**Product**
Three-phase oil-filled substation transformer, 2500 kVA, standing outdoors beside the building it feeds.

**Who needs it**
- Factories, hospitals and data centres that take 34.5 kV and distribute at 480 V.
- They want one sealed unit that needs little care.

**Electrical**
- 34.5 kV delta to 480Y/277 V, 60 Hz, Dyn1.
- Impulse level 200 kV on the HV side, 30 kV on the LV side.
- Supply matching from 95 to 105% in 2.5% steps, set from outside with the power off.
- Impedance 5.75% ±7.5%; survives a through-fault for 2 s.
- Full-load loss: 27 kW at most.

**Duty and environment**
- Full load all day, −15 to 40 °C, winding rise 65 K.
- Cooling needs no outside power.
- Less-flammable, biodegradable fluid, sealed from air.

**Fits**
- LV switchgear flange: 1208 × 805 mm, centre 1903.5 mm above the pad. It has 26 holes of 11 mm round a 1178 × 765 mm border, nine along each long side and six up each short side.
- LV terminals: NEMA four-hole pads at 200 mm centres.
- Three single-core HV cables rise from the pad, with NEMA two-hole lugs.

**Limits**
- 3.4 m wide, 3.8 m long in line with the switchgear, 2.85 m high.
- 11 t filled.

**Use and service**
- Gauges, controls and wiring on one side, worked from the ground.
- HV doors stay locked until the supply switch is locked off.
- Cooling surfaces can be replaced without draining the tank.

**Business**
- 150 a year.
- Factory cost: $70,000 at most.
- We are a transformer works with winding, core cutting, drying, machining, plate work, welding and painting. Regular suppliers cast, forge, press, mould, extrude, spin, galvanise and make ceramics.

**Design reasoning**

**What the rating asks**

The LV line current is 2,500,000/(√3 × 480) = 3007 A, and each HV winding carries 24.2 A. With about 6% impedance a bolted fault draws some 50 kA; I design for 51 kA, with a first peak near 120 kA. Two bars 200 mm apart then push each other with 2×10⁻⁷ × 120,000²/0.2 = 14 kN per metre. Heat, that force and 200 kV of impulse shape most of what follows.

**Four sides, four jobs**

The switchgear takes one short end, through a sheet throat. I put the HV cable chamber on the opposite end, the cooling on one long side and the gauges, tap handle and control wiring on the other. A chamber on the long side would shorten the unit, but it would take the face where people read gauges.

The tap changer needs room only near the top. A tank 1185 mm deep over its full height would hold 0.375 × 1.52 × 1.37 = 0.78 m³ more fluid, about 720 kg, and bring the unit close to 11 t. So the lower tank is 810 mm deep, and a bay projects 375 mm above a height of 1480 mm. The control cabinet uses the space below.

**Core and coils**

Fourteen LV turns give 277/14 = 19.8 V a turn. A five-step core of 457 cm² net runs at 19.8/(4.44 × 60 × 0.0457) = 1.63 T. Thirteen turns would mean 1.75 T, too near saturation when the supply runs high.

The LV winding is copper foil, 960 × 1.1 mm, at 2.85 A/mm². Parallel strips would need transposing. In foil the current can also shift up and down to face the HV turns, which keeps the endwise fault force low.

For the HV side I compare layers with discs. A layer 900 mm high holds about 125 turns, so neighbouring layers see up to 250 × 19.8 = 4.95 kV. A pair of discs has 43.6 turns and sees 863 V. That pair is also exactly one 2.5% tap step, and both its ends come out on the outside. Discs win: 1830 turns in 42 pairs.

The 28 mm between the windings sets the impedance: 377 × 4π×10⁻⁷ × 42,100 × 0.0558/(0.93 × 19.8) = 6.0%, where 0.0558 m² is the gap area plus a third of both windings.

The LV leads and bars are 120 × 10 mm copper, 2.5 A/mm², held in densified-wood cleats. In 2 s of fault they warm by about 22 K. Laminated links join the bars to the bushings and take up misfit.

**Losing 24.5 kW without a fan**

I estimate 3.5 kW in the core and 21 kW under load. Fins on the tank wall would be cheapest. One free wall takes about 34 fins at 45 mm pitch, and at 300 mm deep and 1.5 m high they give 31 m². I need roughly twice that. Forty-four panels of 520 × 1480 mm give 68 m² over both faces. In one row they would reach almost 2.6 m from the tank's middle and break the width limit, so they stand in two banks of 22. Four butterfly valves are welded to the tank side, and a bank comes off behind them.

**Room for the fluid to swell**

Natural ester meets the fire and spill demands. An expansion vessel of 250 litres, as long as the tank, would be about 460 mm across; on 100 mm saddles above the cover it stands at 2.93 m, over the limit. I seal the tank and leave about 467 litres of nitrogen, 55 of them in a low dome. Hot, with 4.5% swelling and gas at 90 °C, the pressure is 101 × (467/362) × (363/298) = 159 kPa absolute, or 58 kPa gauge. Without the dome it would be about 64 kPa, too close to the relief device's 69 kPa.

That pressure lifts the cover with 121 kN. I weld the cover on and reach the bushings through two 460 mm manholes.

The walls are 15 mm S235. Taken as a strip fixed at both ends and 1520 mm wide, a bare wall would see 354 MPa at 69 kPa, so folded channels divide it. The bay wall is worst: 860 mm high, 166 MPa under full filling vacuum, 0.71 of yield.

The cost aim rules out a stainless tank. Of the walls, only the one round the 3007 A stems is stainless, because mild steel there would close a magnetic ring round each one.

**Terminals and taps**

Porcelain bushings sit on nitrile gaskets, with fibre rings that stop the squeeze at 25%. Disc springs hold the stack as it warms. In the chamber the phases stand 400 mm apart, and three arresters share an earthed shelf.

Moving bolted links would mean opening a sealed tank at every tap change. Instead a handle turns a pinion, 40° a tap. The rack moves 31.4 mm, and three sprung bridges each join two contacts. An index pin holds the handle and takes a padlock.

**How 150 a year is made**

Most steel is laser-cut, folded and welded, so the shapes are flat plates and plain bends. Three metal pieces repeat enough for forming tools:
- 13,200 panel halves a year are drawn from 1.2 mm sheet, with sloping flutes so that they leave the die.
- 1200 LV flags are drop-forged with 3° draft, then machined on the pad and thread.
- 2700 tap contacts are cold-headed.

Each header is two rolled halves: the panels are welded to the open one from inside before its cover goes on. Banks are galvanised whole. I buy valves, gauges, arresters, current transformers, the relief device, hinges, locks and conduit fittings.

**Order of assembly**

1. Weld the tank, throat and chamber; fit the tap changer in the bay. The chamber roof lies 13 mm under the tank's rim, so it is welded to the tank from inside, and sealant closes the gap.
2. Wind the coils and lower them onto the legs; lace in the top yoke, clamp, braze and cleat the leads.
3. Dry the core and coils and lower them onto four coned pins; bolt four braces at the top.
4. Fit bushings, links and leads; weld on the cover.
5. Hang the radiators; fit instruments, cabinet and doors.
6. Fill under vacuum and test.

Two splayed beams are also bolted to pads on the cover.

**Check against the brief**

- Voltages and connection: met, 1743 turns to 14 on the middle tap.
- Taps: met, five positions from 32,775 to 36,225 V.
- Impedance: 6.0% calculated, inside 5.3 to 6.2%; to be tested.
- Through-fault for 2 s: to be tested.
- Impulse: to be tested. The usual air clearance at 200 kV is 380 mm. A chamber 2262 mm high would leave 322 mm between the bushing caps and the roof, and one 1130 mm deep would leave 330 mm between the middle spade and the stiffener between the doors. So the chamber is 2322 mm high and 1185 mm deep, which gives 382 and 385 mm. Between phases the clearance is missed: neighbouring caps are 340 mm apart. Before release the phases must stand 440 mm apart, but that puts the H3 bushing only 67 mm from its own rising lead, so the leads in the tank must first be laid out anew. The model doesn't have this yet. The arrester leads also pass 149 mm from the cable axes, so the terminations must suit.
- Loss: 24.5 kW estimated against 27 kW; to be tested. At half load that is about 99.3% efficiency. A market that demands 99.5%, as the United States does, needs more copper and steel; the buyer must name the market before release.
- Winding rise of 65 K at 40 °C: to be tested.
- Cold, −15 °C: about −25 kPa gauge, well inside the filling vacuum.
- Cooling without outside power: met, with no fan or pump. Fluid: met, natural ester. Sealing from air: the joints' tightness isn't shown and needs a pressure test.
- Size: met, 3.0 × 3.48 × 2.57 m against 3.4 × 3.8 × 2.85 m. Mass: met, 10.01 t against 11 t.
- Switchgear flange, LV pads and HV lugs: met. The flange's centre is at 1545 + 717/2 = 1903.5 mm, with 26 holes of 11 mm on 1178 × 765 mm; the LV pads stand 200 mm apart, and each HV spade has two NEMA holes.
- One operating side: met for the gauges, tap handle and control wiring; the radiator valves, used only for service, are on the cooling side.
- Worked from the ground: missed for the fill and gas valves and the junction box, which sit 2.2 to 2.3 m up and need a step. Before release both valves must be piped down to within reach, their tappings staying above the fluid, and the junction box must move lower, clear of the tap handle. For that the pipes, conduits and current transformer leads on this wall need a new layout, which the model doesn't have yet.
- Locked HV doors: each door has a trapped key, but the need is met only if the supply switch traps both keys while it is closed. The buyer has to confirm that.
- Cooling replaced without draining: to be tested. Each bank unbolts behind its two valves and has its own vent and drain, but the butterfly discs must prove tight against a full tank.
- Cost: not costed; parts and hours must be priced against the $70,000 before release. Mild steel, one stainless wall and pressed panels serve it.

Three more weak spots stay open. Hot running leaves only 11 kPa below the relief setting; if the heat run shows less, the dome must grow. A major repair means cutting the cover weld, and I must ask the buyer whether that suits. The shipping sheet on the throat presses its gasket only near four bolts, so it is a rain cover and no lasting seal; for long storage it needs bolts all round.

design.py (build123d, millimetres) builds the pieces and their assembly, and ends with product, the parts list, where each made piece names the folder of its shop programs. Its other words: bodies: what moves as one, the first standing still; joins: how the copies of a body hold; joints: a tree, each at 0 in the pose drawn; stops: copies that meet at the end of a range; couples: gears, screws, belts and cables; order: each copy with the way it comes from, and how far; show: about six seconds of the product at work; yearly: how many are made in a year; spec: the ratings, loads, sizes and flows of such a product; tools: tool points with their payload; harnesses: wires and cables with their ends, holds and runs, cut to length; fills: oil, gas, sand, potting or vacuum in a vessel, not drawn. Part 1 of 7:

FILE: design.py
"""Liquid-filled substation transformer, 2500 kVA, 34.5 kV delta to 480 V wye.

The radiators stand toward +x, the instruments face -x, the low-voltage (LV) throat is at -y and the high-voltage (HV) chamber at +y."""

from math import acos, atan2, cos, degrees, hypot, pi, radians, sin, sqrt, tan

from build123d import *


# Rating
HV_VOLTS, HV_AMPS, LV_VOLTS, LV_AMPS, HERTZ = 34500, 42, 480, 3007, 60

# Standard parts
UNC_HALF = 12.7
HEX = {UNC_HALF: (19, 8, 11), 6: (10, 4, 5.2), 8: (13, 5.3, 6.8), 10: (16, 6.4, 8.4), 12: (18, 7.5, 10.8), 16: (24, 10, 14.8), 20: (30, 12.5, 18)}  # flats, head, nut
WASHER = {10: (10.5, 20, 2), 12: (13, 24, 2.5), 16: (17, 30, 3), 20: (21, 37, 3)}
CONICAL, WAVE = (13, 29, 3), (4.3, 9, 0.5)  # DIN 6796 M12 and DIN 137 M4, pressed flat
PAN = {4: (8, 3.1), 5: (9.5, 3.7)}  # across, high
CLINCH_HOLE, RIVET_HOLE, POST_OD = 6.4, {3: 3.1, 5: 5.1}, 22
CLEAR = {4: 4.5, 5: 5.5, 6: 6.6, 8: 9, 10: 11, 12: 13.5, 16: 18, 20: 22}
R_HALF, R_1, R_2 = 20.955, 33.249, 59.614
PIPE_PITCH = {R_HALF: 1.814, R_1: 2.309, R_2: 2.309}
PIPE_CORE = {R_HALF: 18.7, R_1: 30.4, R_2: 56.8}
BOSS_D, BOSS_H, PIPE_GRIP = {R_HALF: 32, R_1: 45, R_2: 76}, 25, 15
NEMA_PITCH, NEMA_HOLE = 44.45, 14.3
GASKET, GASKET_FREE, FOAM, FOAM_FREE, FOAM_W = 3, 4, 4, 6, 10  # squeezed, and as cut
SEAL_GROOVE, SEAL_RING, SEAL_LAND = (20, 4.5), (12, 6), 8  # wide, deep; the lands are the gasket's stop

# Tank
TANK_W, TANK_L, TANK_TOP, WALL = 810, 1550, 2340, 15  # the walls stay under 0.6 of yield at 69 kPa, and under 0.75 in the vacuum of filling
INNER_L = TANK_L - 2 * WALL
BAY_D, BAY_Z, SEAM_Z = 375, 1480, 1435
TOP_W, MID = TANK_W + BAY_D, -BAY_D / 2  # width and middle of the upper tank
BASE_W, BASE_L, BASE_H, BASE_T, BASE_R, BASE_RETURN = 880, 1610, 110, 12, 20, 100
RIM_OUT, RIM_T, COVER_T, COVER_OUT = 65, 10, 15, 30
COVER_TOP = TANK_TOP + RIM_T + COVER_T
STIFF_T, STIFF_R, CAP_T, WEEP_D = 8, 12, 6, 8
SIDE_CAP, END_CAP = (10, 10), (9, 22)  # overhang, corner radius
SIDE_STIFF, END_STIFF = (1454, 240, 88, 30), (692, 152, 76, 15)  # long, high, deep, mitre of the ends
REAR_STIFF_Z, FRONT_STIFF_Z, END_STIFF_Z = (860, 1686), 808, 854
UPPER_STIFF, UPPER_STIFF_Z = (1100, *END_STIFF[1:]), 1600
RIB_T, RIB_Z, REAR_RIB_D, END_RIB_D, REAR_RIB_PITCH, SNIPE = 12, 135, 110, 100, 520, 35
LEDGE, LEDGE_T = (1085, 40, 100), 4
POST_U, POST_Z, POST_W, POST_D, POST_T = -185, 1535, 110, 70, 5
GUSSET_Y, GUSSET_D, GUSSET_H = 380, 340, 340
HOOK_Y, HOOK_T, HOOK_OUT, HOOK_DROP, HOOK_HORN, HOOK_HOLE, HOOK_PAD = 678, 35, 115, 203, 34, 30, (100, 266, 12)
HOOK_SIGN, TAP_SIGN, TAP_SIGNS_AT, LID_SIGN, SIGN_T = (96, 44), (225, 66), ((28, 1594), (22, 1950)), (140, 26), 2
JACK_Y, JACK_Z, JACK_PAD, JACK_SHOE, JACK_CHEEK_T, JACK_SPAN = 662, 150, (165, 185, 12), (125, 25, 105), 16, 76
JACK_SHOE_Z = JACK_Z + 22
ANCHOR_Y, ANCHOR_W, ANCHOR_D, ANCHOR_H, ANCHOR_T, ANCHOR_HOLE = 425, 120, 88, 88, 8, 26
EYE_IN, EYE_W, EYE_H, EYE_T = 26, 80, 105, 20
EARTH_PAD, EARTH_Y, EARTH_Z, BOND_AT = (100, 50, 16), -585, 55, (110, 600)
LV_MANHOLE_AT, HV_MANHOLE_AT, MANHOLE_D, MANHOLE_OD, MANHOLE_PCD, MANHOLE_BOLTS, SEAT_T = (-115, -495), (MID, 460), 460, 585, 545, 16, 20  # one over each row of bushings
DOME, DOME_Y, DOME_T, DOME_R = (700, 920, 100), 295, 12, 20
LID_HANDLE, LID_HANDLE_BAR, LID_HANDLE_PITCH = (130, 50), (25, 5), 320
RELIEF_AT, RELIEF_D, RELIEF_OD, RELIEF_PCD, RELIEF_BOLTS, RELIEF_FOOT, RELIEF_H = (-555, -555), 150, 260, 235, 6, 12, 95
FLAG_AT, TOP_Z = (-35, -42), 2565
COVER_RIB, COVER_RIB_YS = (TOP_W - 50, 120), (-190, 190)
RIGGER_AT, RIGGER_ANGLE = (395, 385), 33  # inner end, from the middle of the upper tank
RIGGER, RIGGER_T, RIGGER_WEB, RIGGER_GAUGE = (750, 96, 100), 8, 5, 56  # HE 100 A
RIGGER_BOLTS, RIGGER_PAD, RIGGER_END = (35, 170), (60, 110, 16), (110, 130, 8)

# Throat
THROAT_W, THROAT_H, THROAT_L, THROAT_Z, SHEET, SHEET_R = 1150, 717, 625, 1545, 3, 4
FLANGE_W, FLANGE_H, FLANGE_T, FLANGE_EDGE, BLANK_T, BLANK_OVER = 1208, 805, 6, (15, 20), 6, 8
HATCH_AT, HATCH_PITCH, HATCH_COUNT, HATCH_EDGE = 380, (110, 98), (10, 4), 22
BREATHER_AT = (518, 185)
NEUTRAL_STRAP, NEUTRAL_PAD_AT = (60, 10), (-120, 160)  # the pad is placed from the neutral bushing

CHAMBER_D, CHAMBER_H, CHAMBER_NECK, FLARE, ROOF_OUT, ROOF_T = 1185, 2322, 20, 420, 25, 5  # depth and height keep 380 of air from the caps and spades to earth
CHAMBER_W = TOP_W + 2 * FLARE
CHAMBER_DOOR, CHAMBER_DOOR_U, CHAMBER_DOOR_Z, FRAME_T = (930, 2000, 28), 480, 1185, 5
ENTRY, CABLE_AT, CHAMBER_FLOOR_T, FLOOR_TUCK, SKID_NOTCH = 260, 745, 8, 10, 15  # a cable rises through the floor to each spade; the floor's edge is tucked under the skid's bend
SHELF, SHELF_AT, CABLE_RAIL, CABLE_RAIL_AT = (100, 60, 5), (500, 1230), (50, 5), (CABLE_AT - 35, 750)  # places are (from the tank, up)
EARTH_BAR, SCREEN_XS, CHAMBER_PAD_AT = (1300, 50, 6), (-540, -180, 180, 540), (-230, SHELF_AT[1] + 50)
SHELF_STAY = (60, SHELF_AT[0] - SHELF[0] / 2, 10)
ARRESTER_H, ARRESTER_D, ARRESTER_SHED_D, ARRESTER_SHEDS = 460, 60, 130, 9
DOOR_RIB, DOOR_RIB_U, DOOR_VENT, DOOR_VENT_V, VENT_RIM, VENT_T = (1780, 40, 60), 300, (220, 140), 780, 25, 1.5
SIDE_RIB, SIDE_RIB_AT, ROOF_RIB, ROOF_RIBS_AT, MULLION = (2260, 100, 40), 820, (1380, 100, 40), (220, 980), (2260, 56, 30)
LOCK, LOCK_VS, LOCK_OVER, LOCK_BOLT, LOCK_THROW, LOCK_SCREWS, LOCK_TAPPED = (56, 110, 32), {1: 260, -1: 340}, 12, 16, 19, 32, 16  # the lock overhangs the door's free edge
LOCK_PAD, KEEPER, KEEPER_GAP, KEEPER_PIN, KEEPER_PIN_U = (72, 40, 10), (64, 75, 8), 5, (6, 10), 19  # the pin: across, and its reach into the lock
SPADE_H, SPADE_T, SPADE_TOP, SPADE_EDGE, SPADE_R, JUMPER_AT = 85, 10, 25, 25, 15, (50, -40)

# Radiators
BANK_Y, PANELS, PANEL_PITCH, PANEL_X = 335, 22, 45, 658
PANEL_W, PANEL_H, PANEL_T, PANEL_R, PANEL_SEAM, PANEL_DISH, COLLAR_R, COLLAR_H = 520, 1480, 1.2, 22, 11, 4.5, 86, 3.5
FLUTE_PITCH, FLUTE_R, GROOVE_W, PANEL_SLOPE, RAY_ANGLES, RAY_START = 57, 20, 4, 55, (10, 30, 50, 69), 104
HEADER_D, HEADER_WALL, HEADER_SPAN, HEADER_END, HEADER_CAP = 114.3, 3.6, 1500, 1634, (116, 8)
CAP_DISH, NECK_TOP = (60, 1), 20
HEADER_SHEET, HEADER_ARC, HEADER_ROLL_D, PANEL_FEED = 4, 146, 113, 28  # rolled a little tight, so that its lips enter the necks
HEADER_BORE, HEADER_EASE = HEADER_D - 2 * HEADER_WALL, (HEADER_D - HEADER_ROLL_D) / 2
RAD_Z, PAD_D, STUB_L = 1305, 165, 86
RAD_FLANGE, RAD_FLANGE_T, RAD_PCD, RAD_PORT, VALVE_T, VALVE_STEM = 150, 18, 160, 80, 30, 112  # radiator flange: 150 square, four 18 on 160
HEADER_X = TANK_W / 2 + STUB_L + VALVE_T + RAD_FLANGE_T
BANK_L = (PANELS - 1) * PANEL_PITCH
BRACE_D, BRACE_PITCH, BRACE_GAP, DIAGONAL_RUN = 10, 625, 0.05, 895
EAR_R, EAR_SINK, ROD_STANDOFF = 14, 9, 0.5  # a weld ear is an arc about a centre that lies so far inside the panel's edge
VENT_X, VENT_HOLE, VENT_TOP, RAD_EYE_X = 660, 16, HEADER_D / 2 + 34, 1130
TIE, TIE_T, TIE_R, TIE_L, TIE_X, TIE_RISE, TIE_BOLT, TAB_T = 75, 6, 8, 810, 1597, 70, 40, 10
STAY_Y, STAY_W, STAY_T, STAY_L, STAY_RISE, STAY_LUG, STAY_ROD_Z, CLIP_X = -200, 50, 6, 895, 115, 50, 2236, 1410
STAY_EAR, CHEEK_H, CHEEK_T = 22, 15, 4
LOW_STAY_SLOPE, LOW_STAY_HOLE, LOW_STAY_L, SADDLE_W, SADDLE_LIP = 30, 22, 1450, 70, 28
STAY_BLOCK, STAY_GRIP = (56, 30), 25  # the lower stay's lug on the tank: high, thick
BUFFER, BUFFER_BORE = (34, 18), 12

# Core and coils; threads under the fluid that have no spring washer or second nut are set in locking compound
PACKETS = ((250, 35), (230, 60), (200, 83), (160, 102), (110, 117))  # strip width, and depth from the middle
CORE_W, CORE_HALF = PACKETS[0][0], PACKETS[-1][1]
LEG_PITCH, WINDOW, MITRE_LAP, FOOT, FOOT_PAD_T, LINER_T = 484, 1080, 14, (640, 100, 60), 10, 6
CLAMP_Z = BASE_H + FOOT[2]
YOKE_SPAN = WINDOW + CORE_W
CORE_Z = CLAMP_Z + FOOT_PAD_T + CORE_W + WINDOW / 2
CLAMP, CLAMP_T, CLAMP_X = (1380, 230, 85), 10, CORE_HALF + LINER_T
YOKE_BOLT_Y, YOKE_BOLT_PITCH, TIE_ROD_X, ROD_POST = 650, 120, 175, (50, 70, 5)
BAND, BAND_Y, BAND_GROOVE, STOP_PLAY = (40, 2.5), 160, (46, 3), 6
LIFT_LUG, LIFT_HOLE, LIFT_Y = (80, 150, 20), 30, 160
BLOCK, BLOCK_Y, RING_T = (70, 60, 40), 100, 32
CLAMP_GAP = 2 * (CORE_Z - CLAMP_Z - CLAMP[1])
COIL_H, HV_H = CLAMP_GAP - 2 * (BLOCK[2] + RING_T), 900
FORMER_D, LV_D, BARRIER_D, HV_D = (264, 270), (270, 320), (344, 352), (376, 456)
LAMINATION, LV_TURNS, LV_FOIL, HV_TURNS, HV_STRIP = 0.27, 14, (960, 1.1), 1830, (6.7, 1.3)
DISC_PAIRS, DISC_H, DISC_WASHER, SPACERS, SPACER_W = 21, 7.2, 1.5, 12, 30  # of half an HV winding; the spacers stand in columns on every second rib of the main duct
FOIL_PACK, TAP_GAP, SETTLE = 18, 30, 6  # the LV turns with their paper; formers, barriers and mats end short of both pressure rings, so that these bear on the windings alone
HALF_H, PAIR_H = (HV_H - TAP_GAP) / 2, 2 * DISC_H + DISC_WASHER
PAIR_PITCH = (HALF_H - PAIR_H) / (DISC_PAIRS - 1)
COIL_DUCT, CHANNELS, COIL_CHANNELS, MAT_T, MAT_RIB_W, MAT_TAPE, COIL_DUCT_FEED, MAIN_DUCT_FEED = 6, 24, 17, 0.5, 10, (12, 1.5), 14, 20  # channels round the main duct, and in the duct of the LV winding
STRIP_W, PHASE_BARRIER = 20, (280, WINDOW, 4)
FOOT_PIN_X, FOOT_PIN_D, FOOT_SPIGOT, FOOT_HOLE, FOOT_SINK, FOOT_CONE = 280, 20, (16, 10), 25, 40, (6, 20)
WEDGE_W, WEDGE_OUT = 32, 131
CORE_LUG, LUG_BOLT_IN, CORE_BRACE, BRACE_PLAY, SHIM_T, THICK_WASHER = (50, 50, 20), 32, (40, 15), 8, 8, (17, 40, 6)
LEAD_POST, LEAD_POST_Y, TAP_RAIL_Z, MIDDLE_RAIL_PITCH, TOP_RAIL_Z = (30, 25), 615, 1200, 380, 1950
ARM_Y, ARM, LEAD_RAIL, LEAD_RAIL_X, HV_LEAD_D = 660, (220, 50, 25), (1380, 40, 25), 345, 11
LINE_EXIT, DELTA_EXIT, TAP_EXITS = 60, 100, (97, 66, 35, -35, -66, -97)  # beside the middle of a coil
TAP_RISES, END_RISE = [(TAP_GAP + DISC_H) / 2 + pairs * PAIR_PITCH for pairs in range(3)], (HV_H - DISC_H) / 2  # above and below it
BAR_CLEAT, BAR_CLEAT_X, BAR_CLEAT_Y, CLEAT_BOLT_X, CLEAT_CAP_T, NOTCH_PLAY = (600, 50, 50), -95, 310, -372, 30, 1
PILLAR_D, PILLAR_H, PILLAR_XS, SHORT_PILLAR_H, SHORT_PILLAR_X, PILLAR_SPIGOT = 40, 160, (-60, -290), 85, 90, (20, 18)
RISER_CLEAT, RISER_CLEAT_V, RISER_CAP_T, CLAMP_RIB_W, CLAMP_RIB_US = (1230, 70), 52, 40, 50, (-585, -385, -100, 100, 385, 585)
LEAD_CLEAT, LEAD_CLEAT_X, LEAD_CLEAT_BOLTS, LEAD_BOLT_X, LINK_ROOM = (200, 80), 195, 160, 188, (132, 48, 8)
CT, CT_Y = (170, 60, 40), -385
LEAD_BRACKET, LEAD_BRACKET_Z = (60, 70, 10), 2020
BAR_W, BAR_T, BAR_R, BAR_GAP, RISER_X, BAR_Z, NEUTRAL_Z, REST_T = 120, 10, 12, 8, 250, 1830, 1610, 10
START_X = (FORMER_D[1] + BAR_T) / 2
FINISH_X = START_X + BAR_T + FOIL_PACK
LEAD_PITCH, LINK_LEAF, LINK_R, NUT_PLATE, ROD_SLEEVE = BAR_T + BAR_GAP, 0.25, 10, (75, 75, 12), (21, 29)

# Bushings
LV_PITCH, LV_Z, LV_HOLE, LV_STEM, LV_PORCELAIN_D, LV_OUT, LV_IN, LV_NUT = 200, 1900, 90, 48, 150, 80, 25, (75, 20)  # bushing 1 kV 3150 A
LV_SPIGOT, LV_PILOT, LV_RECESS = LV_HOLE - 4, 7, (92, 12)  # the spigot enters the inner porcelain's recess by the pilot's length
LV_WALL_SEAL, LV_STEM_SEAL, HV_WALL_SEAL, HV_CAP_SEAL = (106, 118, 144), (62, 69, 84), (86, 96, 112), (38, 46, 60)  # across a gasket, and inside and across the fibre ring that stops its squeeze
LV_WASHER_D, LV_SPRING, HV_SPRING, HV_SPRINGS = 112, (49, 100, 4, 5), (14.3, 40, 2, 2.5), 5  # a disc spring: bore, across, thick, high as fitted
STEM_PITCH, LV_CORE, STEM_RUN_ON = 3, 44.8, 6  # M48 x 3, which runs on past each nut
FLAG_HUB, FLAG_PAD, FLAG_BORE, FLAG_NECK, FLAG_STOCK, FLAG_DRAFT = (80, 70), (120, 20, 105), 65, 85, 1.5, 3
FLAG_EAR, FLAG_SLIT, SLIT_FLOOR, PINCH_Y, PINCH_PITCH = (56, 30), 3, 15, 43, 30
HV_PITCH, HV_Z, HV_HOLE, HV_PCD, HV_SEAT_D, HV_OUT, HV_IN, HV_FOOT = 400, 1910, 74, 123, 170, 520, 190, (108, 24)  # bushing 36 kV 250 A
SHEDS, SHED_D, SHED_PITCH, HV_NECK_D, HV_CLAMP_T = 7, 170, 58, 84, 10
HV_CAP, CAP_NOSE, CAP_TAPPED, CAP_SLOT = (60, 14), (40, 60), 25, (SPADE_T + 0.1, 30)
HV_BORE, STEM_ENDS, STEM_SLEEVE, SLEEVE_IN, TAIL_HOLE, TAIL_HOLE_IN = 24, (42, 19), (12.2, 23), 25, 6, 20

# Tap changer; places on the bay wall are (to the right, up)
TAP_AT, TAP_STEP, TAP_SHAFT, TAP_BOSS = (6, 1795), 40, 25, (60, 16)
SEAL_BUSH, BUSH_FLANGE_T, BUSH_SCREWS, BUSH_TAPPED, BUSH_SEAL = (35, 4, 34), 5, 48, 12, (30, 10)  # across, from and to; the seal: its bore and place
INDEX_PLATE, INDEX_OUT, INDEX_R, INDEX_SCREWS, INDEX_LIFT, INDEX_POST_D = (180, 175, 4), 36, 50, (156, 151), 8, 16
TAP_HUB, HUB_NOSE, TAP_HUB_OUT, LEVER_W, LEVER_T = (50, 34), 42, 41, 28, 10
PLUNGER_TAPPED, PLUNGER_BORE, PIN_GUIDE, INDEX_HOLE = 18, (10.2, 27), 8.2, 9
STOP_R, STOP_HEAD, PADLOCK_D = 64, 10, 5
STOP_ANGLE = 2 * TAP_STEP + degrees(acos((STOP_R ** 2 + HUB_NOSE ** 2 - (TAP_HUB[0] + STOP_HEAD) ** 2 / 4) / (2 * STOP_R * HUB_NOSE)))
MODULE, PINION_TEETH, GEAR_T, GEAR_IN = 3, 30, 20, 126
BACKLASH, RACK_GAPS, PINION_HUB = 0.2, 20, (50, 22)
PITCH_R = MODULE * PINION_TEETH / 2
CONTACT_PITCH = PITCH_R * radians(TAP_STEP)
TAP_BOARD, BOARD_IN, BOARD_DROP, BRACKET_U, BRACKET_T = (1100, 290, 20), 135, 85, 515, 6
TAP_PHASE, CONTACT_DROP, CONTACT_HEAD, BRIDGE, GUIDE_U, GUIDE_DROP = 300, 145, (22, 6), (50, 20, 8), 200, 75
RACK_L, RACK_DROP, SPRING, SPRING_FREE, SPRING_COILS = 700, 175, (10, 1.2, 12), 18, 5
GUIDE_D, RACK_PLAY, RACK_OVERRUN, TAP_LEAD_DROP = 16, 0.4, 1, 70

# Instruments and valves
OIL_DIAL_AT, COIL_DIAL_AT, DIAL_D, DIAL_OUT, DIAL_DEPTH = (444, 1915), (250, 1915), 140, 160, 58
FILTER_AT, GAS_AT, FILL_AT, LEVEL_AT, GAUGE_D = (-351, 1995), (239, 2292), (-412, 2278), (-510, 2036), 100
DRAIN_AT, SAMPLE_AT = (330, 185), (70, 160)
FLUID_Z, FLOAT, FLOAT_ARM, FLOAT_IN = 2115, (45, 50), 180, 75  # the level at 25 C, at which the tank is sealed
VALVE_L = {R_HALF: 56, R_1: 76, R_2: 120}
CROSS_L, CROSS_BRANCH, CROSS_RISE, SWITCH = 135, 42, 75, (108, 90, 70)
JBOX, JBOX_AT, JBOX_OUT, JBOX_LID = (200, 240, 130), (18, 2197), 45, 16
BALANCE_BOX, BALANCE_AT, BALANCE_OUT = (80, 110, 46), (COIL_DIAL_AT[0], 1795), 20
TEES_AT, TEE_L, TEE_OUT = ((445, 1545), (-268, 1680)), 115, 40  # a slant connector swings clear of the wall as it is screwed in

# Control cabinet
CABINET, CABINET_AT, BOX_T, CABINET_DOOR, STRAP = (510, 755, 298), (48, 988), 2, 22, (50, 8)
CABINET_OUT, STRAP_SPAN = 166, 650
CABINET_FLANGE = (426, 36, 4)
CABINET_BOLTS = (364, CABINET[1] + CABINET_FLANGE[1])
PLATE, PLATE_OUT, PLATE_SCREWS, RAIL_L, RAIL_V = (420, 600, 4), 15, (390, 570), 320, (170, -60)
DUCT, DUCT_AT, GLAND_PLATE, GLAND_PLATE_OUT, GLAND_RIM = (25, 420, 40), (-188, -30), (440, 160, 3), 120, 24
EARTH_BOSS, DOOR_BOND_V = (25, 12), -150
DOOR_GAP, DOOR_LAP, LID_LAP, LATCH_IN, LATCH_HOLE = 3, 28, 14, 75, 22.4
CAM_W, CAM_T, CAM_RAMP, CAM_SLOPE = 24, 10, 3, 18
DOG_TAIL, DOG_REACH, DOG_W, DOG_T, DOG_RAMP = 5, 18, 18, 3, 2.3
LIFT_STOP, LIFT_STOP_IN, LIFT_PLAY = (40, 10), 80, 2
HINGE = {"small": (10, 40, 8), "large": (20, 150, 20)}  # across, long, pin
ELBOW_V, ELBOW_OUT, ELBOW_RISE, ELBOW_REACH = (332, 211, 157, 106), 45, 24, 45
CONDUIT_D, CONDUIT_OUT, CLIP_ARM, GLAND_HOLE = 21.8, 26, 28, 20.4


def wall(origin, outward):
    """The frame of an upright face, seen from outside: x to the right, y up, z outward."""
    return Plane(origin, x_dir=Vector(0, 0, 1).cross(Vector(outward)), z_dir=outward).location


REAR, FRONT, BAY = wall((TANK_W / 2, 0, 0), (1, 0, 0)), wall((-TANK_W / 2, 0, 0), (-1, 0, 0)), wall((-TANK_W / 2 - BAY_D, 0, 0), (-1, 0, 0))
LV_END, HV_END = wall((0, -TANK_L / 2, 0), (0, -1, 0)), wall((0, TANK_L / 2, 0), (0, 1, 0))
SKIRTS = [wall((s * BASE_W / 2, 0, 0), (s, 0, 0)) for s in (1, -1)]
SIDE = Plane((0, 0, 0), x_dir=(0, 0, 1), z_dir=(-1, 0, 0))  # sketches in a wall's frame: (outward, up)
PLAN = Plane.XZ  # sketches in a wall's frame: (to the right, outward)
CUT = Mode.SUBTRACT
X, Y, Z = (1, 0, 0), (0, 1, 0), (0, 0, 1)
BOTH = (-1, 1)


# ---------------------------------------------------------------- Patterns, sketches and features


def row(count, pitch, middle=0):
    return [middle + (k - (count - 1) / 2) * pitch for k in range(count)]


def corners(wide, high):
    return [(i * wide / 2, j * high / 2) for i in BOTH for j in BOTH]


def circle_of(count, across, start=0):
    return [(across / 2 * cos(radians(start + 360 * k / count)), across / 2 * sin(radians(start + 360 * k / count))) for k in range(count)]


def border(counts, pitches):
    """The outer places of a grid."""
    us, vs = row(counts[0], pitches[0]), row(counts[1], pitches[1])
    return [(u, v) for u in us for v in vs if u in (us[0], us[-1]) or v in (vs[0], vs[-1])]


def outline(points, plane=Plane.XY):
    """A polygon; a third number rounds that corner."""
    area = sum(a[0] * b[1] - a[1] * b[0] for a, b in zip(points, [*points[1:], points[0]]))
    with BuildSketch(plane) as sketch:
        Polygon(*[p[:2] for p in (points if area > 0 else points[::-1])], align=None)
        for u, v, radius in (p for p in points if len(p) == 3):
            fillet(sketch.vertices().sort_by_distance((u, v, 0))[0], radius)
    return sketch.sketch


def folded(line, thick, radius, plane):
    """The section of a sheet folded along its middle line, with that inside radius."""
    ways = [(Vector(b) - Vector(a)).normalized() for a, b in zip(line, line[1:])]
    sides = {1: [], -1: []}
    for point, before, after in zip(line, [ways[0], *ways], [*ways, ways[-1]]):
        mitre, turn = Vector(Z).cross(before + after) / (1 + before.dot(after)), before.cross(after).Z
        for side, found in sides.items():
            at = Vector(point) + mitre * side * thick / 2
            found.append((at.X, at.Y, radius + thick * (turn * side < 0)) if abs(turn) > 1e-6 else (at.X, at.Y))
    return outline(sides[1] + sides[-1][::-1], plane)


def slab(wide, high, z0, z1, at=(0, 0), radius=0, mode=Mode.ADD):
    """A rectangle, extruded from z0 to z1."""
    with BuildSketch(Plane((*at, z0))) as sketch:
        RectangleRounded(wide, high, radius) if radius else Rectangle(wide, high)
    extrude(sketch.sketch, z1 - z0, mode=mode)


def boss(across, start, end, at=(0, 0, 0), axis=Z, mode=Mode.ADD, sides=0):
    """A cylinder, or a prism of that size across flats, along an axis through a point."""
    with BuildSketch(Plane(Vector(at) + Vector(axis) * start, z_dir=axis)) as sketch:
        RegularPolygon(across / 2, sides, major_radius=False) if sides else Circle(across / 2)
    extrude(sketch.sketch, end - start, mode=mode)


def holes(across, places, plane=Plane.XY):
    """Through holes, square to a plane."""
    with Locations(plane), Locations(*places):
        Cylinder(across / 2, 2 * TOP_Z, mode=CUT)


def turned(profile, mode=Mode.ADD):
    """A profile of (radius, z), revolved about z."""
    revolve(outline(profile, Plane.XZ), Axis.Z, mode=mode)


def sector(inner, outer, z0, z1, start, angle, mode=Mode.ADD):
    revolve(outline([(inner, z0), (outer, z0), (outer, z1), (inner, z1)], Plane.XZ.rotated((0, 0, start))), Axis.Z, angle, mode=mode)


def u_section(wide, deep, thick, radius, plane, across=False):
    """A folded channel that stands on the tips of its legs."""
    half, back = (wide - thick) / 2, deep - thick / 2
    line = [(-half, 0), (-half, back), (half, back), (half, 0)]
    return folded([p[::-1] for p in line] if across else line, thick, radius, plane)


def channel(high, flange, thick):
    """A rolled channel with its back on the wall."""
    half = [(0, high / 2), (flange, high / 2), (flange, high / 2 - thick), (thick, high / 2 - thick)]
    return outline(half + [(w, -v) for w, v in half[::-1]], SIDE)


def tray(wide, high, floor, rim, thick):
    """A sheet with four folded sides: its outer face at z = floor, their edges at z = rim."""
    way, bend = (1 if rim > floor else -1), 2 * thick
    middle, u, v = floor + way * thick / 2, (wide - thick) / 2, (high - thick) / 2
    extrude(folded([(-u, rim), (-u, middle), (u, middle), (u, rim)], thick, thick, PLAN), high / 2 - bend - 0.5, both=True)
    extrude(folded([(rim, -v), (middle, -v), (middle, v), (rim, v)], thick, thick, SIDE), wide / 2 - bend - 0.5, both=True)
    for s in BOTH:
        slab(thick, high - bend - 0.4, floor + way * (bend + thick), rim, (s * u, 0))
        slab(wide - bend - 0.4, thick, floor + way * (bend + thick), rim, (0, s * v))


def plate(wide, high, thick, *bores, radius=0, window=None):
    """A flat piece on z = 0; each bore is (diameter, places)."""
    with BuildPart() as piece:
        slab(wide, high, 0, thick, radius=radius)
        if window:
            slab(*window, 0, thick, radius=4, mode=CUT)
        for across, places in bores:
            holes(across, places)
    return piece.part


def ring(bore, outside, high, *bores):
    """A disc, ring or tube on z = 0."""
    with BuildPart() as piece:
        boss(outside, 0, high)
        if bore:
            boss(bore, 0, high, mode=CUT)
        for across, places in bores:
            holes(across, places)
    return piece.part


def post(thread, across, high, deep):
    """A round post on z = 0, tapped from above."""
    with BuildPart() as piece:
        boss(across, 0, high)
        boss(thread, high - deep, high, mode=CUT)
    return piece.part


def fin(points, thick, *bores):
    """A plate that stands square on a wall: its outline is (outward, up)."""
    with BuildPart() as piece:
        extrude(outline(points, SIDE), thick / 2, both=True)
        for across, places in bores:
            holes(across, places, SIDE)
    return piece.part


def box_tube(long, wide, deep, thick):
    """A rectangular tube along y, lying on z = 0."""
    with BuildPart() as tube:
        with BuildSketch(PLAN), Locations((0, deep / 2)):
            RectangleRounded(wide, deep, 2 * thick)
            RectangleRounded(wide - 2 * thick, deep - 2 * thick, thick, mode=CUT)
        extrude(amount=long / 2, both=True)
    return tube.part


def strap(line, wide, thick, radius, *bores):
    """A folded strip: its middle line is (z, y), its holes run along z."""
    with BuildPart() as piece:
        extrude(folded(line, thick, radius, SIDE), wide / 2, both=True)
        for across, places in bores:
            holes(across, places)
    return piece.part


CENTRE, NEMA_FOUR = [(0, 0)], corners(NEMA_PITCH, NEMA_PITCH)


# ---------------------------------------------------------------- Fasteners


def make_bolt(size, length):
    with BuildPart() as bolt:
        boss(HEX[size][0], 0, HEX[size][1], sides=6)
        boss(size, -length, 0)
    return bolt.part


def make_nut(size, flats=None, high=None):
    with BuildPart() as nut:
        boss(flats or HEX[size][0], 0, high or HEX[size][2], sides=6)
        holes(size, CENTRE)
    return nut.part


def make_weld_nut():
    """DIN 928 M10."""
    return plate(17, 17, 8, (10, CENTRE))


def make_flange_screw(length):
    """DIN 6921 M6, serrated under its flange."""
    with BuildPart() as screw:
        turned([(0, -length), (3, -length), (3, 0), (7.1, 0), (7.1, 1.1), (5.8, 1.7), (0, 1.7)])
        boss(HEX[6][0], 0, 6.6, sides=6)
    return screw.part


def make_washer(size):
    return ring(*WASHER[size])


def make_thick_washer():
    """DIN 7349 M16."""
    return ring(*THICK_WASHER)


def make_conical_washer():
    return ring(*CONICAL)


def make_sprung_bolt(length):
    """M12 with a captive conical washer, on whose face its origin lies."""
    with BuildPart() as bolt:
        add(Pos(0, 0, CONICAL[2]) * make_bolt(12, length))
        boss(CONICAL[1], 0, CONICAL[2])
    return bolt.part


def make_sprung_nut():
    """M12 with a captive conical washer."""
    with BuildPart() as nut:
        add(ring(*CONICAL))
        add(Pos(0, 0, CONICAL[2]) * make_nut(12))
    return nut.part


def make_disc_springs(size, count=1):
    """An odd number, stacked in turn: the first stands on its rim, and the last takes the nut on its inner edge."""
    bore, across, thick, high = size
    rim, edge = across / 2, bore / 2
    with BuildPart() as pack:
        for k in range(count):
            section = [(rim - 1, 0), (rim, 0), (rim, thick), (edge + 1, high), (edge, high), (edge, high - thick)]
            turned([(r, k * high + (high - z if k % 2 else z)) for r, z in section])
    return pack.part


def make_wave_washer():
    return ring(*WAVE)


def make_pan_screw(size, length):
    across, high = PAN[size]
    with BuildPart() as screw:
        turned([(0, -length), (size / 2, -length), (size / 2, 0), (across / 2, 0), (across / 2, high, 0.6 * high), (0, high)])
    return screw.part


def make_cap_screw():
    """ISO 4762 M6 x 10."""
    with BuildPart() as screw:
        turned([(0, -10), (3, -10), (3, 0), (STOP_HEAD / 2, 0), (STOP_HEAD / 2, 6, 0.5), (0, 6)])
        boss(5, 2.7, 6, mode=CUT, sides=6)
    return screw.part


def make_clinch_nut():
    with BuildPart() as nut:
        boss(8.7, 0, 2)
        boss(CLINCH_HOLE, -0.9, 0)
        holes(5, CENTRE)
    return nut.part


def make_rivet(size, grip):
    with BuildPart() as rivet:
        head, high = 0.875 * size, 0.6 * size
        turned([(0, high), (head, high, 0.95 * high), (head, 0), (size / 2, 0), (size / 2, -grip), (head, -grip), (head, -grip - high, 0.95 * high), (0, -grip - high)])
    return rivet.part


def make_rod(size, length):
    with BuildPart() as rod:
        boss(size, -length, 0)
    return rod.part


# ---------------------------------------------------------------- Tank

HEADER_ZS = row(2, HEADER_SPAN, RAD_Z)
LV_US, HV_US, LEG_YS = row(4, LV_PITCH, MID), row(3, HV_PITCH, -MID), row(3, LEG_PITCH)
BAY_PORTS = [(OIL_DIAL_AT, R_HALF), (COIL_DIAL_AT, R_HALF), (GAS_AT, R_HALF), (FILL_AT, R_HALF), (FILTER_AT, R_1), (LEVEL_AT, R_2)]


def make_floor():
    """One plate folded into the skid."""
    half, top, low = (BASE_W - BASE_T) / 2, BASE_H - BASE_T / 2, BASE_T / 2
    toe = BASE_W / 2 - BASE_RETURN
    with BuildPart() as floor:
        extrude(folded([(-toe, low), (-half, low), (-half, top), (half, top), (half, low), (toe, low)], BASE_T, BASE_R, Plane.XZ), BASE_L / 2, both=True)
        holes(FOOT_SPIGOT[0], corners(2 * FOOT_PIN_X, 2 * LEG_PITCH))  # locate the foot pins
    return floor.part


def make_base_rib():
    return plate(BASE_W - 2 * BASE_RETURN - 20, BASE_H - BASE_T, RIB_T)  # under each core foot


def make_base_end():
    """Shuts the skid toward the HV chamber, against vermin."""
    half, toe = BASE_W / 2 - BASE_T - 1, BASE_W / 2 - BASE_RETURN - 1
    with BuildPart() as end:
        extrude(outline(mirrored([(toe, 0), (toe, BASE_T + 1), (half, BASE_T + 1, BASE_R), (half, BASE_H - BASE_T, BASE_R)])), RIB_T)
    return end.part


def make_foot_pin():
    """Stands in a hole of the floor, seal-welded all round. Its cone finds a core foot as the core is lowered; the braces at the top hold the core down."""
    (tip, long), r, spigot, deep = FOOT_CONE, FOOT_PIN_D / 2, FOOT_SPIGOT[0] / 2 - 0.15, FOOT_SPIGOT[1]
    with BuildPart() as pin:
        turned([(0, -deep), (spigot, -deep), (spigot, 0), (r, 0), (r, FOOT[2]), (tip / 2, FOOT[2] + long), (0, FOOT[2] + long)])
    return pin.part


def long_wall(low, top, ports):
    with BuildPart() as sheet:
        slab(INNER_L, top - low, -WALL, 0, (0, (low + top) / 2))
        for at, across in ports:
            holes(across, [at])
    return sheet.part


def make_rear_wall():
    return long_wall(BASE_H, TANK_TOP, [((s * BANK_Y, z), HEADER_BORE) for s in BOTH for z in HEADER_ZS])


def make_front_wall():
    return long_wall(BASE_H, BAY_Z, [(DRAIN_AT, R_2 + 2), (SAMPLE_AT, R_HALF + 2)])


def make_bay_wall():
    return long_wall(BAY_Z, TANK_TOP, [*[(at, size + 2) for at, size in BAY_PORTS], (TAP_AT, 40.5), (JBOX_AT, 55)])


def make_bay_floor():
    return plate(BAY_D, INNER_L, WALL)


def end_outline(low, hand):
    """An end wall above a height; hand is -1 where the bay lies to the right."""
    near, far = hand * TANK_W / 2, -hand * (TANK_W / 2 + BAY_D)
    return outline([(near, low), (near, TANK_TOP), (far, TANK_TOP), (far, BAY_Z), (-near, BAY_Z, 12), (-near, low)], Plane.XY.offset(-WALL))


def make_lv_lower_wall():
    with BuildPart() as sheet:
        slab(TANK_W, SEAM_Z - BASE_H, -WALL, 0, (0, (SEAM_Z + BASE_H) / 2))
    return sheet.part


def make_lv_bushing_wall():
    """Stainless, so that no magnetic ring closes round a 3000 A stem."""
    with BuildPart() as sheet:
        extrude(end_outline(SEAM_Z, 1), WALL)
        holes(LV_HOLE, [(u, LV_Z) for u in LV_US])  # tank hole 1 kV 3150 A
    return sheet.part


def make_hv_wall():
    with BuildPart() as sheet:
        extrude(end_outline(BASE_H, -1), WALL)
        holes(HV_HOLE, [(u, HV_Z) for u in HV_US])
    return sheet.part


def stiffener(long, high, deep, mitre):
    """A folded channel whose ends slope down to the wall; their edges are square to the plate."""
    with BuildPart() as form:
        extrude(outline([(0, -high / 2), (deep, -high / 2, STIFF_R + STIFF_T), (deep, high / 2, STIFF_R + STIFF_T), (0, high / 2)], SIDE), long / 2, both=True)
        extrude(outline(mirrored([(long / 2, 0), (long / 2 - 2 * deep * tan(radians(mitre)), 2 * deep)]), PLAN), high, both=True, mode=Mode.INTERSECT)
    skin = form.faces().filter_by(lambda face: face.center().Z > 1 and abs(face.center().X) < 1)
    with BuildPart() as piece:
        thicken(skin, -STIFF_T)
        boss(WEEP_D, -high, 0, (0, 0, 14), Y, CUT)  # vents the hollow
    return piece.part


def end_cap(high, deep, mitre, over, radius):
    half, long = high / 2 + over, round(deep / cos(radians(mitre))) + over
    return fin([(0, -half), (long, -half, radius), (long, half, radius), (0, half)], CAP_T)


def make_side_stiffener():
    return stiffener(*SIDE_STIFF)


def make_end_stiffener():
    return stiffener(*END_STIFF)


def make_upper_stiffener():
    return stiffener(*UPPER_STIFF)  # in the HV chamber


def make_side_cap():
    return end_cap(*SIDE_STIFF[1:], *SIDE_CAP)


def make_end_cap():
    return end_cap(*END_STIFF[1:], *END_CAP)


def rib(top, deep):
    high = top - RIB_Z
    return fin([(0, 0), (deep - SNIPE, 0), (deep, SNIPE), (deep, high - SNIPE), (deep - SNIPE, high), (0, high)], RIB_T)


def make_rear_rib():
    return rib(REAR_STIFF_Z[0] - SIDE_STIFF[1] / 2, REAR_RIB_D)


def make_end_rib():
    return rib(END_STIFF_Z - END_STIFF[1] / 2, END_RIB_D)


def make_ledge():
    """The box section under the throat."""
    long, high, deep = LEDGE
    with BuildPart() as ledge:
        with BuildSketch(SIDE), Locations((deep / 2, 0)):
            RectangleRounded(deep, high, 2 * LEDGE_T)
            RectangleRounded(deep - 2 * LEDGE_T, high - 2 * LEDGE_T, LEDGE_T, mode=CUT)
        extrude(amount=long / 2, both=True)
    return ledge.part


def make_ledge_cap():
    return end_cap(*LEDGE[1:], 0, 0, 16)


def make_bay_post():
    """The upright stiffener of the bay wall, its foot cut at 45 degrees."""
    with BuildPart() as upright:
        with BuildSketch(PLAN), Locations((0, POST_D / 2)):
            RectangleRounded(POST_W, POST_D, 2 * POST_T)
            RectangleRounded(POST_W - 2 * POST_T, POST_D - 2 * POST_T, POST_T, mode=CUT)
        extrude(amount=TANK_TOP - POST_Z, dir=Y)
        extrude(outline([(0, 0), (POST_D, 0), (POST_D, POST_D)], SIDE), POST_W, both=True, mode=CUT)
    return upright.part


def make_post_cap():
    return plate(POST_W + 10, 105, CAP_T, radius=4)


def make_bay_gusset():
    return fin([(0, 0), (GUSSET_D, 0), (GUSSET_D, -20), (20, -GUSSET_H), (0, -GUSSET_H)], RIB_T)


def make_hook_pad():
    return plate(*HOOK_PAD, radius=6)


def make_lifting_hook():
    """Its origin lies on the wall under the rim, which the horn clears."""
    back, horn, throat, tip = HOOK_PAD[2], RIM_OUT + 15, -76, -128
    jaw = [(30, -HOOK_DROP), (45, throat, 18), (83, throat, 18), (83, tip, 6), (HOOK_OUT, tip, 12)]
    return fin([(back, -HOOK_DROP), *jaw, (HOOK_OUT, HOOK_HORN, 12), (horn, HOOK_HORN, 6), (horn, 0, 6), (back, 0)], HOOK_T, (HOOK_HOLE, [(78, -28)]))


def make_hook_sign():
    return plate(*HOOK_SIGN, SIGN_T, radius=3)


def make_tap_sign():
    return plate(*TAP_SIGN, SIGN_T, radius=3)


def make_jack_pad():
    return plate(*JACK_PAD, radius=8)


def make_jack_shoe():
    return plate(JACK_SHOE[0], JACK_SHOE[2], JACK_SHOE[1])


def make_jack_cheek():
    return fin([(0, 0), (100, 0), (100, 35), (52, 130), (0, 130)], JACK_CHEEK_T, (40, [(52, 42)]))


def make_anchor_bracket():
    """A foot with two cheeks folded up."""
    half, low = (ANCHOR_W - ANCHOR_T) / 2, ANCHOR_T / 2
    with BuildPart() as bracket:
        extrude(folded([(-half, ANCHOR_H), (-half, low), (half, low), (half, ANCHOR_H)], ANCHOR_T, 10, Plane.XY), ANCHOR_D)
        extrude(outline([(8, ANCHOR_H), (ANCHOR_D, ANCHOR_H), (ANCHOR_D, 20)], SIDE), ANCHOR_W, both=True, mode=CUT)
        holes(ANCHOR_HOLE, [(0, ANCHOR_D / 2 + 4)], PLAN)
    return bracket.part


def make_anchor_back():
    return plate(ANCHOR_W, ANCHOR_H, ANCHOR_T)


def make_earth_pad():
    return plate(*EARTH_PAD, (UNC_HALF, [(u, 0) for u in row(2, NEMA_PITCH)]))  # NEMA two-hole pad, tapped 1/2-13


def make_pipe_boss(size):
    return ring(size, BOSS_D[size], BOSS_H)  # half coupling, ISO 7-1 Rp


def make_small_boss():
    return make_pipe_boss(R_HALF)


def make_medium_boss():
    return make_pipe_boss(R_1)


def make_large_boss():
    return make_pipe_boss(R_2)


def make_long_rim():
    return plate(RIM_OUT + WALL, INNER_L, RIM_T)


def make_end_rim():
    return plate(TOP_W + 2 * RIM_OUT, RIM_OUT + WALL, RIM_T)


# ---------------------------------------------------------------- Cover

MANHOLE_HOLES, RELIEF_HOLES = circle_of(MANHOLE_BOLTS, MANHOLE_PCD), circle_of(RELIEF_BOLTS, RELIEF_PCD)


def make_cover():
    with BuildPart() as cover:
        slab(TOP_W + 2 * COVER_OUT, TANK_L + 2 * COVER_OUT, -COVER_T, 0, (MID, 0), radius=10)
        holes(MANHOLE_D, [LV_MANHOLE_AT, HV_MANHOLE_AT])
        holes(RELIEF_D, [RELIEF_AT])
    return cover.part


def make_dome():
    """Carries the HV manhole, and adds 55 litres to the gas cushion: 8% of swell, or full load on a hot day, stays under the relief device's setting."""
    wide, long, high = DOME
    with BuildPart() as dome:
        extrude(u_section(wide, high, DOME_T, DOME_R, Plane.XZ), long / 2, both=True)
        holes(MANHOLE_D, [(0, HV_MANHOLE_AT[1] - DOME_Y)])
    return dome.part


def make_dome_end():
    half, high, radius = DOME[0] / 2, DOME[2], DOME_R + DOME_T
    return fin([(0, -half), (high, -half, radius), (high, half, radius), (0, half)], DOME_T)


def make_cover_rib():
    """Stiffens the cover from below against pressure and vacuum."""
    half, deep = COVER_RIB[0] / 2, COVER_RIB[1]
    return fin([(0, -half), (deep - 2 * SNIPE, -half), (deep, 4 * SNIPE - half), (deep, half - 4 * SNIPE), (deep - 2 * SNIPE, half), (0, half)], RIB_T)


def eye(wide, high, thick, hole):
    with BuildPart() as lug:
        with BuildSketch(Plane.XZ):
            Rectangle(wide, high - wide / 2, align=(Align.CENTER, Align.MIN))
            with Locations((0, high - wide / 2)):
                Circle(wide / 2)
                Circle(hole / 2, mode=CUT)
        extrude(amount=thick / 2, both=True)
    return lug.part


def make_cover_eye():
    return eye(EYE_W, EYE_H, EYE_T, 36)


def seal_circle(bore):
    return bore + 2 * SEAL_LAND + SEAL_GROOVE[0]


def seal_groove(bore, low):
    sector(*row(2, SEAL_GROOVE[0], seal_circle(bore) / 2), low, low + SEAL_GROOVE[1], 0, 360, CUT)


def grooved_seat(bore, outside, thread, places):
    with BuildPart() as seat:
        add(ring(bore, outside, SEAT_T, (thread, places)))
        seal_groove(bore, SEAT_T - SEAL_GROOVE[1])
    return seat.part


def seal_ring(bore):
    return ring(bore + 2 * SEAL_LAND, bore + 2 * (SEAL_LAND + SEAL_RING[0]), SEAL_RING[1])


def make_manhole_ring():
    return grooved_seat(MANHOLE_D, MANHOLE_OD, 12, MANHOLE_HOLES)


def make_manhole_gasket():
    return seal_ring(MANHOLE_D)


def make_manhole_lid():
    return ring(0, MANHOLE_OD, COVER_T, (CLEAR[12], MANHOLE_HOLES))


def make_lid_handle():
    half, high, low = LID_HANDLE[0] / 2, LID_HANDLE[1], LID_HANDLE_BAR[1] / 2
    return strap([(w, v) for v, w in mirrored([(half + 35, low), (half, low), (half, high)])], *LID_HANDLE_BAR, 8)


def make_relief_seat():
    return grooved_seat(RELIEF_D, RELIEF_OD, 10, RELIEF_HOLES)


def make_relief_gasket():
    return seal_ring(RELIEF_D)


def make_relief_device():
    with BuildPart() as device:
        turned([(RELIEF_D / 2, 0), (RELIEF_OD / 2, 0), (RELIEF_OD / 2, RELIEF_FOOT), (88, RELIEF_FOOT), (88, 35), (102, 35), (102, RELIEF_H, 25), (0, RELIEF_H), (0, 30), (RELIEF_D / 2, 30)])
        holes(CLEAR[10], RELIEF_HOLES)
        boss(8, RELIEF_H - 15, RELIEF_H, FLAG_AT, mode=CUT)
    return device.part

def make_relief_flag():
    high = TOP_Z - COVER_TOP - SEAT_T - RELIEF_H
    with BuildPart() as flag:
        turned([(0, -12), (4, -12), (4, 0), (12, 0), (12, 25), (5, 30), (5, high), (0, high)])
    return flag.part


def make_outrigger():
    long, high, wide = RIGGER
    half = [(wide / 2, high / 2), (wide / 2, high / 2 - RIGGER_T), (RIGGER_WEB / 2, high / 2 - RIGGER_T)]
    with BuildPart() as beam:
        extrude(outline(mirrored(half + [(y, -z) for y, z in half[::-1]]), Plane.YZ), long)
        for x in RIGGER_BOLTS:
            for y in row(2, RIGGER_GAUGE):
                boss(CLEAR[12], -high / 2, 0, (x, y), mode=CUT)
    return beam.part


def make_outrigger_pad():
    return plate(*RIGGER_PAD, (12, [(0, v) for v in row(2, RIGGER_GAUGE)]))


def make_outrigger_end():
    return plate(*RIGGER_END, (CLEAR[12], [(-RIGGER_GAUGE / 2, 0)]), radius=6)


def make_outrigger_stop():
    with BuildPart() as stop:
        extrude(outline([(0, -25), (95, -25), (95, 88, 5), (70, 88, 5), (70, 62, 5), (0, 62)], SIDE), 12.5, both=True)
        boss(12, 0, 28, mode=CUT)
    return stop.part


# ---------------------------------------------------------------- LV throat

HATCH_HOLES = border(HATCH_COUNT, HATCH_PITCH)
HATCH_SPAN = [(n - 1) * p for n, p in zip(HATCH_COUNT, HATCH_PITCH)]
HATCH, HATCH_WINDOW = [s + 2 * HATCH_EDGE for s in HATCH_SPAN], [s - 2 * HATCH_EDGE for s in HATCH_SPAN]
FLANGE_SPAN = (FLANGE_W - 2 * FLANGE_EDGE[0], FLANGE_H - 2 * FLANGE_EDGE[1])
FLANGE_HOLES = border((9, 6), (FLANGE_SPAN[0] / 8, FLANGE_SPAN[1] / 5))  # for the switchgear
THROAT_WINDOW = (THROAT_W - 24, THROAT_H - 24)


def make_throat_hood():
    with BuildPart() as hood:
        extrude(u_section(THROAT_W, THROAT_H - SHEET, SHEET, SHEET_R, Plane.XY), THROAT_L)
    return hood.part


def make_throat_floor():
    """Its origin is the middle of the hatch."""
    with BuildPart() as floor:
        slab(THROAT_W, THROAT_L, 0, SHEET, (0, HATCH_AT - THROAT_L / 2))
        slab(*HATCH_WINDOW, 0, SHEET, radius=10, mode=CUT)
        holes(CLEAR[10], HATCH_HOLES)
        holes(16, [(BREATHER_AT[0], HATCH_AT - BREATHER_AT[1])])
    return floor.part


def make_throat_hatch():
    return plate(*HATCH, SHEET, (CLEAR[10], HATCH_HOLES), radius=6)


def make_hatch_gasket():
    return plate(*HATCH, FOAM_FREE, (CLEAR[10], HATCH_HOLES), radius=6, window=HATCH_WINDOW)


def make_throat_flange():
    return plate(FLANGE_W, FLANGE_H, FLANGE_T, (CLEAR[10], FLANGE_HOLES), window=THROAT_WINDOW)


def make_throat_gasket():
    return plate(FLANGE_W, FLANGE_H, FOAM_FREE, (CLEAR[10], FLANGE_HOLES), window=THROAT_WINDOW)  # the switchgear squeezes it all round, the shipping sheet only near its four bolts


def make_blanking_sheet():
    return plate(FLANGE_W + 2 * BLANK_OVER, FLANGE_H + 2 * BLANK_OVER, BLANK_T, (CLEAR[10], corners(*FLANGE_SPAN)))


def make_breather():
    with BuildPart() as breather:
        turned([(4, -PIPE_GRIP), (R_HALF / 2, -PIPE_GRIP), (R_HALF / 2, 0), (13, 0), (13, 22), (9, 22), (9, 50), (4, 58)])
        boss(27, 22, 31, sides=6)
        boss(24, 38, 48, sides=6)
    return breather.part


# ---------------------------------------------------------------- HV chamber

ENTRY_PLACES, ENTRY_HOLES = [(u, CABLE_AT) for u in row(3, HV_PITCH)], corners(ENTRY + 50, ENTRY + 50)
CHAMBER_SPAN = CHAMBER_W - 2 * SHEET
EARTH_BAR_HOLES = [(x, 0) for x in (*row(3, HV_PITCH), *SCREEN_XS)]
LOCK_OUT = DOOR_GAP + CHAMBER_DOOR[2] + LOCK[2] / 2
VENT_RIVETS, LOCK_HOLES = corners(*[s + VENT_RIM for s in DOOR_VENT]), [(u, -40) for u in row(2, LOCK_SCREWS)]


def chamber_plan(out, start, end):
    """The plan, grown by out: x across, y away from the tank."""
    slip = out * tan(radians(22.5))
    neck, knee = CHAMBER_NECK - slip, CHAMBER_NECK + FLARE - slip
    half = [(TOP_W / 2 + out, start), (TOP_W / 2 + out, neck)] if start < neck else [(TOP_W / 2 + out + start - neck, start)]
    return half + [(CHAMBER_W / 2 + out, knee), (CHAMBER_W / 2 + out, end)]


def mirrored(half):
    return half + [(-p[0], *p[1:]) for p in half[::-1]]


def make_chamber_front_side():
    with BuildPart() as side:
        extrude(folded(chamber_plan(-SHEET / 2, 0, CHAMBER_D), SHEET, SHEET_R, Plane.XY), CHAMBER_H / 2, both=True)
    return side.part


def make_chamber_rear_side():
    """Notched for the skid."""
    with BuildPart() as side:
        add(make_chamber_front_side())
        with Locations(Pos(TOP_W / 2, CHAMBER_NECK, (BASE_H - CHAMBER_H) / 2) * Rot(0, 0, 45)):
            Box(2 * SKID_NOTCH, 60, BASE_H, mode=CUT)
        slab(4 * SHEET, CHAMBER_NECK, -CHAMBER_H / 2, BASE_H - CHAMBER_H / 2, (TOP_W / 2, CHAMBER_NECK / 2), mode=CUT)
    return side.part


def make_chamber_roof():
    with BuildPart() as roof:
        extrude(outline(mirrored(chamber_plan(ROOF_OUT, 0, CHAMBER_D + 2 * ROOF_OUT))), ROOF_T)
    return roof.part


def make_chamber_floor():
    """Butts on the skid's end, and runs on beside it to the filler."""
    end, side = (BASE_L - TANK_L) / 2, FLOOR_TUCK - BASE_W / 2 - MID
    back, neck, knee, far = chamber_plan(-SHEET, SHEET, CHAMBER_D)
    with BuildPart() as floor:
        extrude(outline(mirrored([back, (*neck, SHEET_R + SHEET), (*knee, SHEET_R), far])), CHAMBER_FLOOR_T)
        slab(CHAMBER_W, end, 0, CHAMBER_FLOOR_T, (side + CHAMBER_W / 2, end / 2), mode=CUT)
        for x, y in ENTRY_PLACES:
            slab(ENTRY, ENTRY, 0, CHAMBER_FLOOR_T, (x, y), radius=10, mode=CUT)
            holes(6, [(x + u, y + v) for u, v in ENTRY_HOLES])
    return floor.part


def make_entry_plate():
    """Aluminium, drilled on site for a single-core cable."""
    return plate(ENTRY + 90, ENTRY + 90, FRAME_T, (CLEAR[6], ENTRY_HOLES), radius=6)


def make_chamber_filler():
    """Closes the chamber under the bay, and follows both bends of the skid."""
    inner, toe, outer, top = TANK_W / 2 - 20, BASE_W / 2 - FLOOR_TUCK, TANK_W / 2 + BAY_D - SHEET, BAY_Z + 20
    with BuildPart() as filler:
        extrude(outline([(toe, 0), (outer, 0), (outer, top), (inner, top), (inner, BASE_H / 2), (toe, BASE_H / 2)]), SHEET)
        slab(BASE_W, BASE_H, 0, SHEET, (0, BASE_H / 2), BASE_R + BASE_T - 1, CUT)
    return filler.part
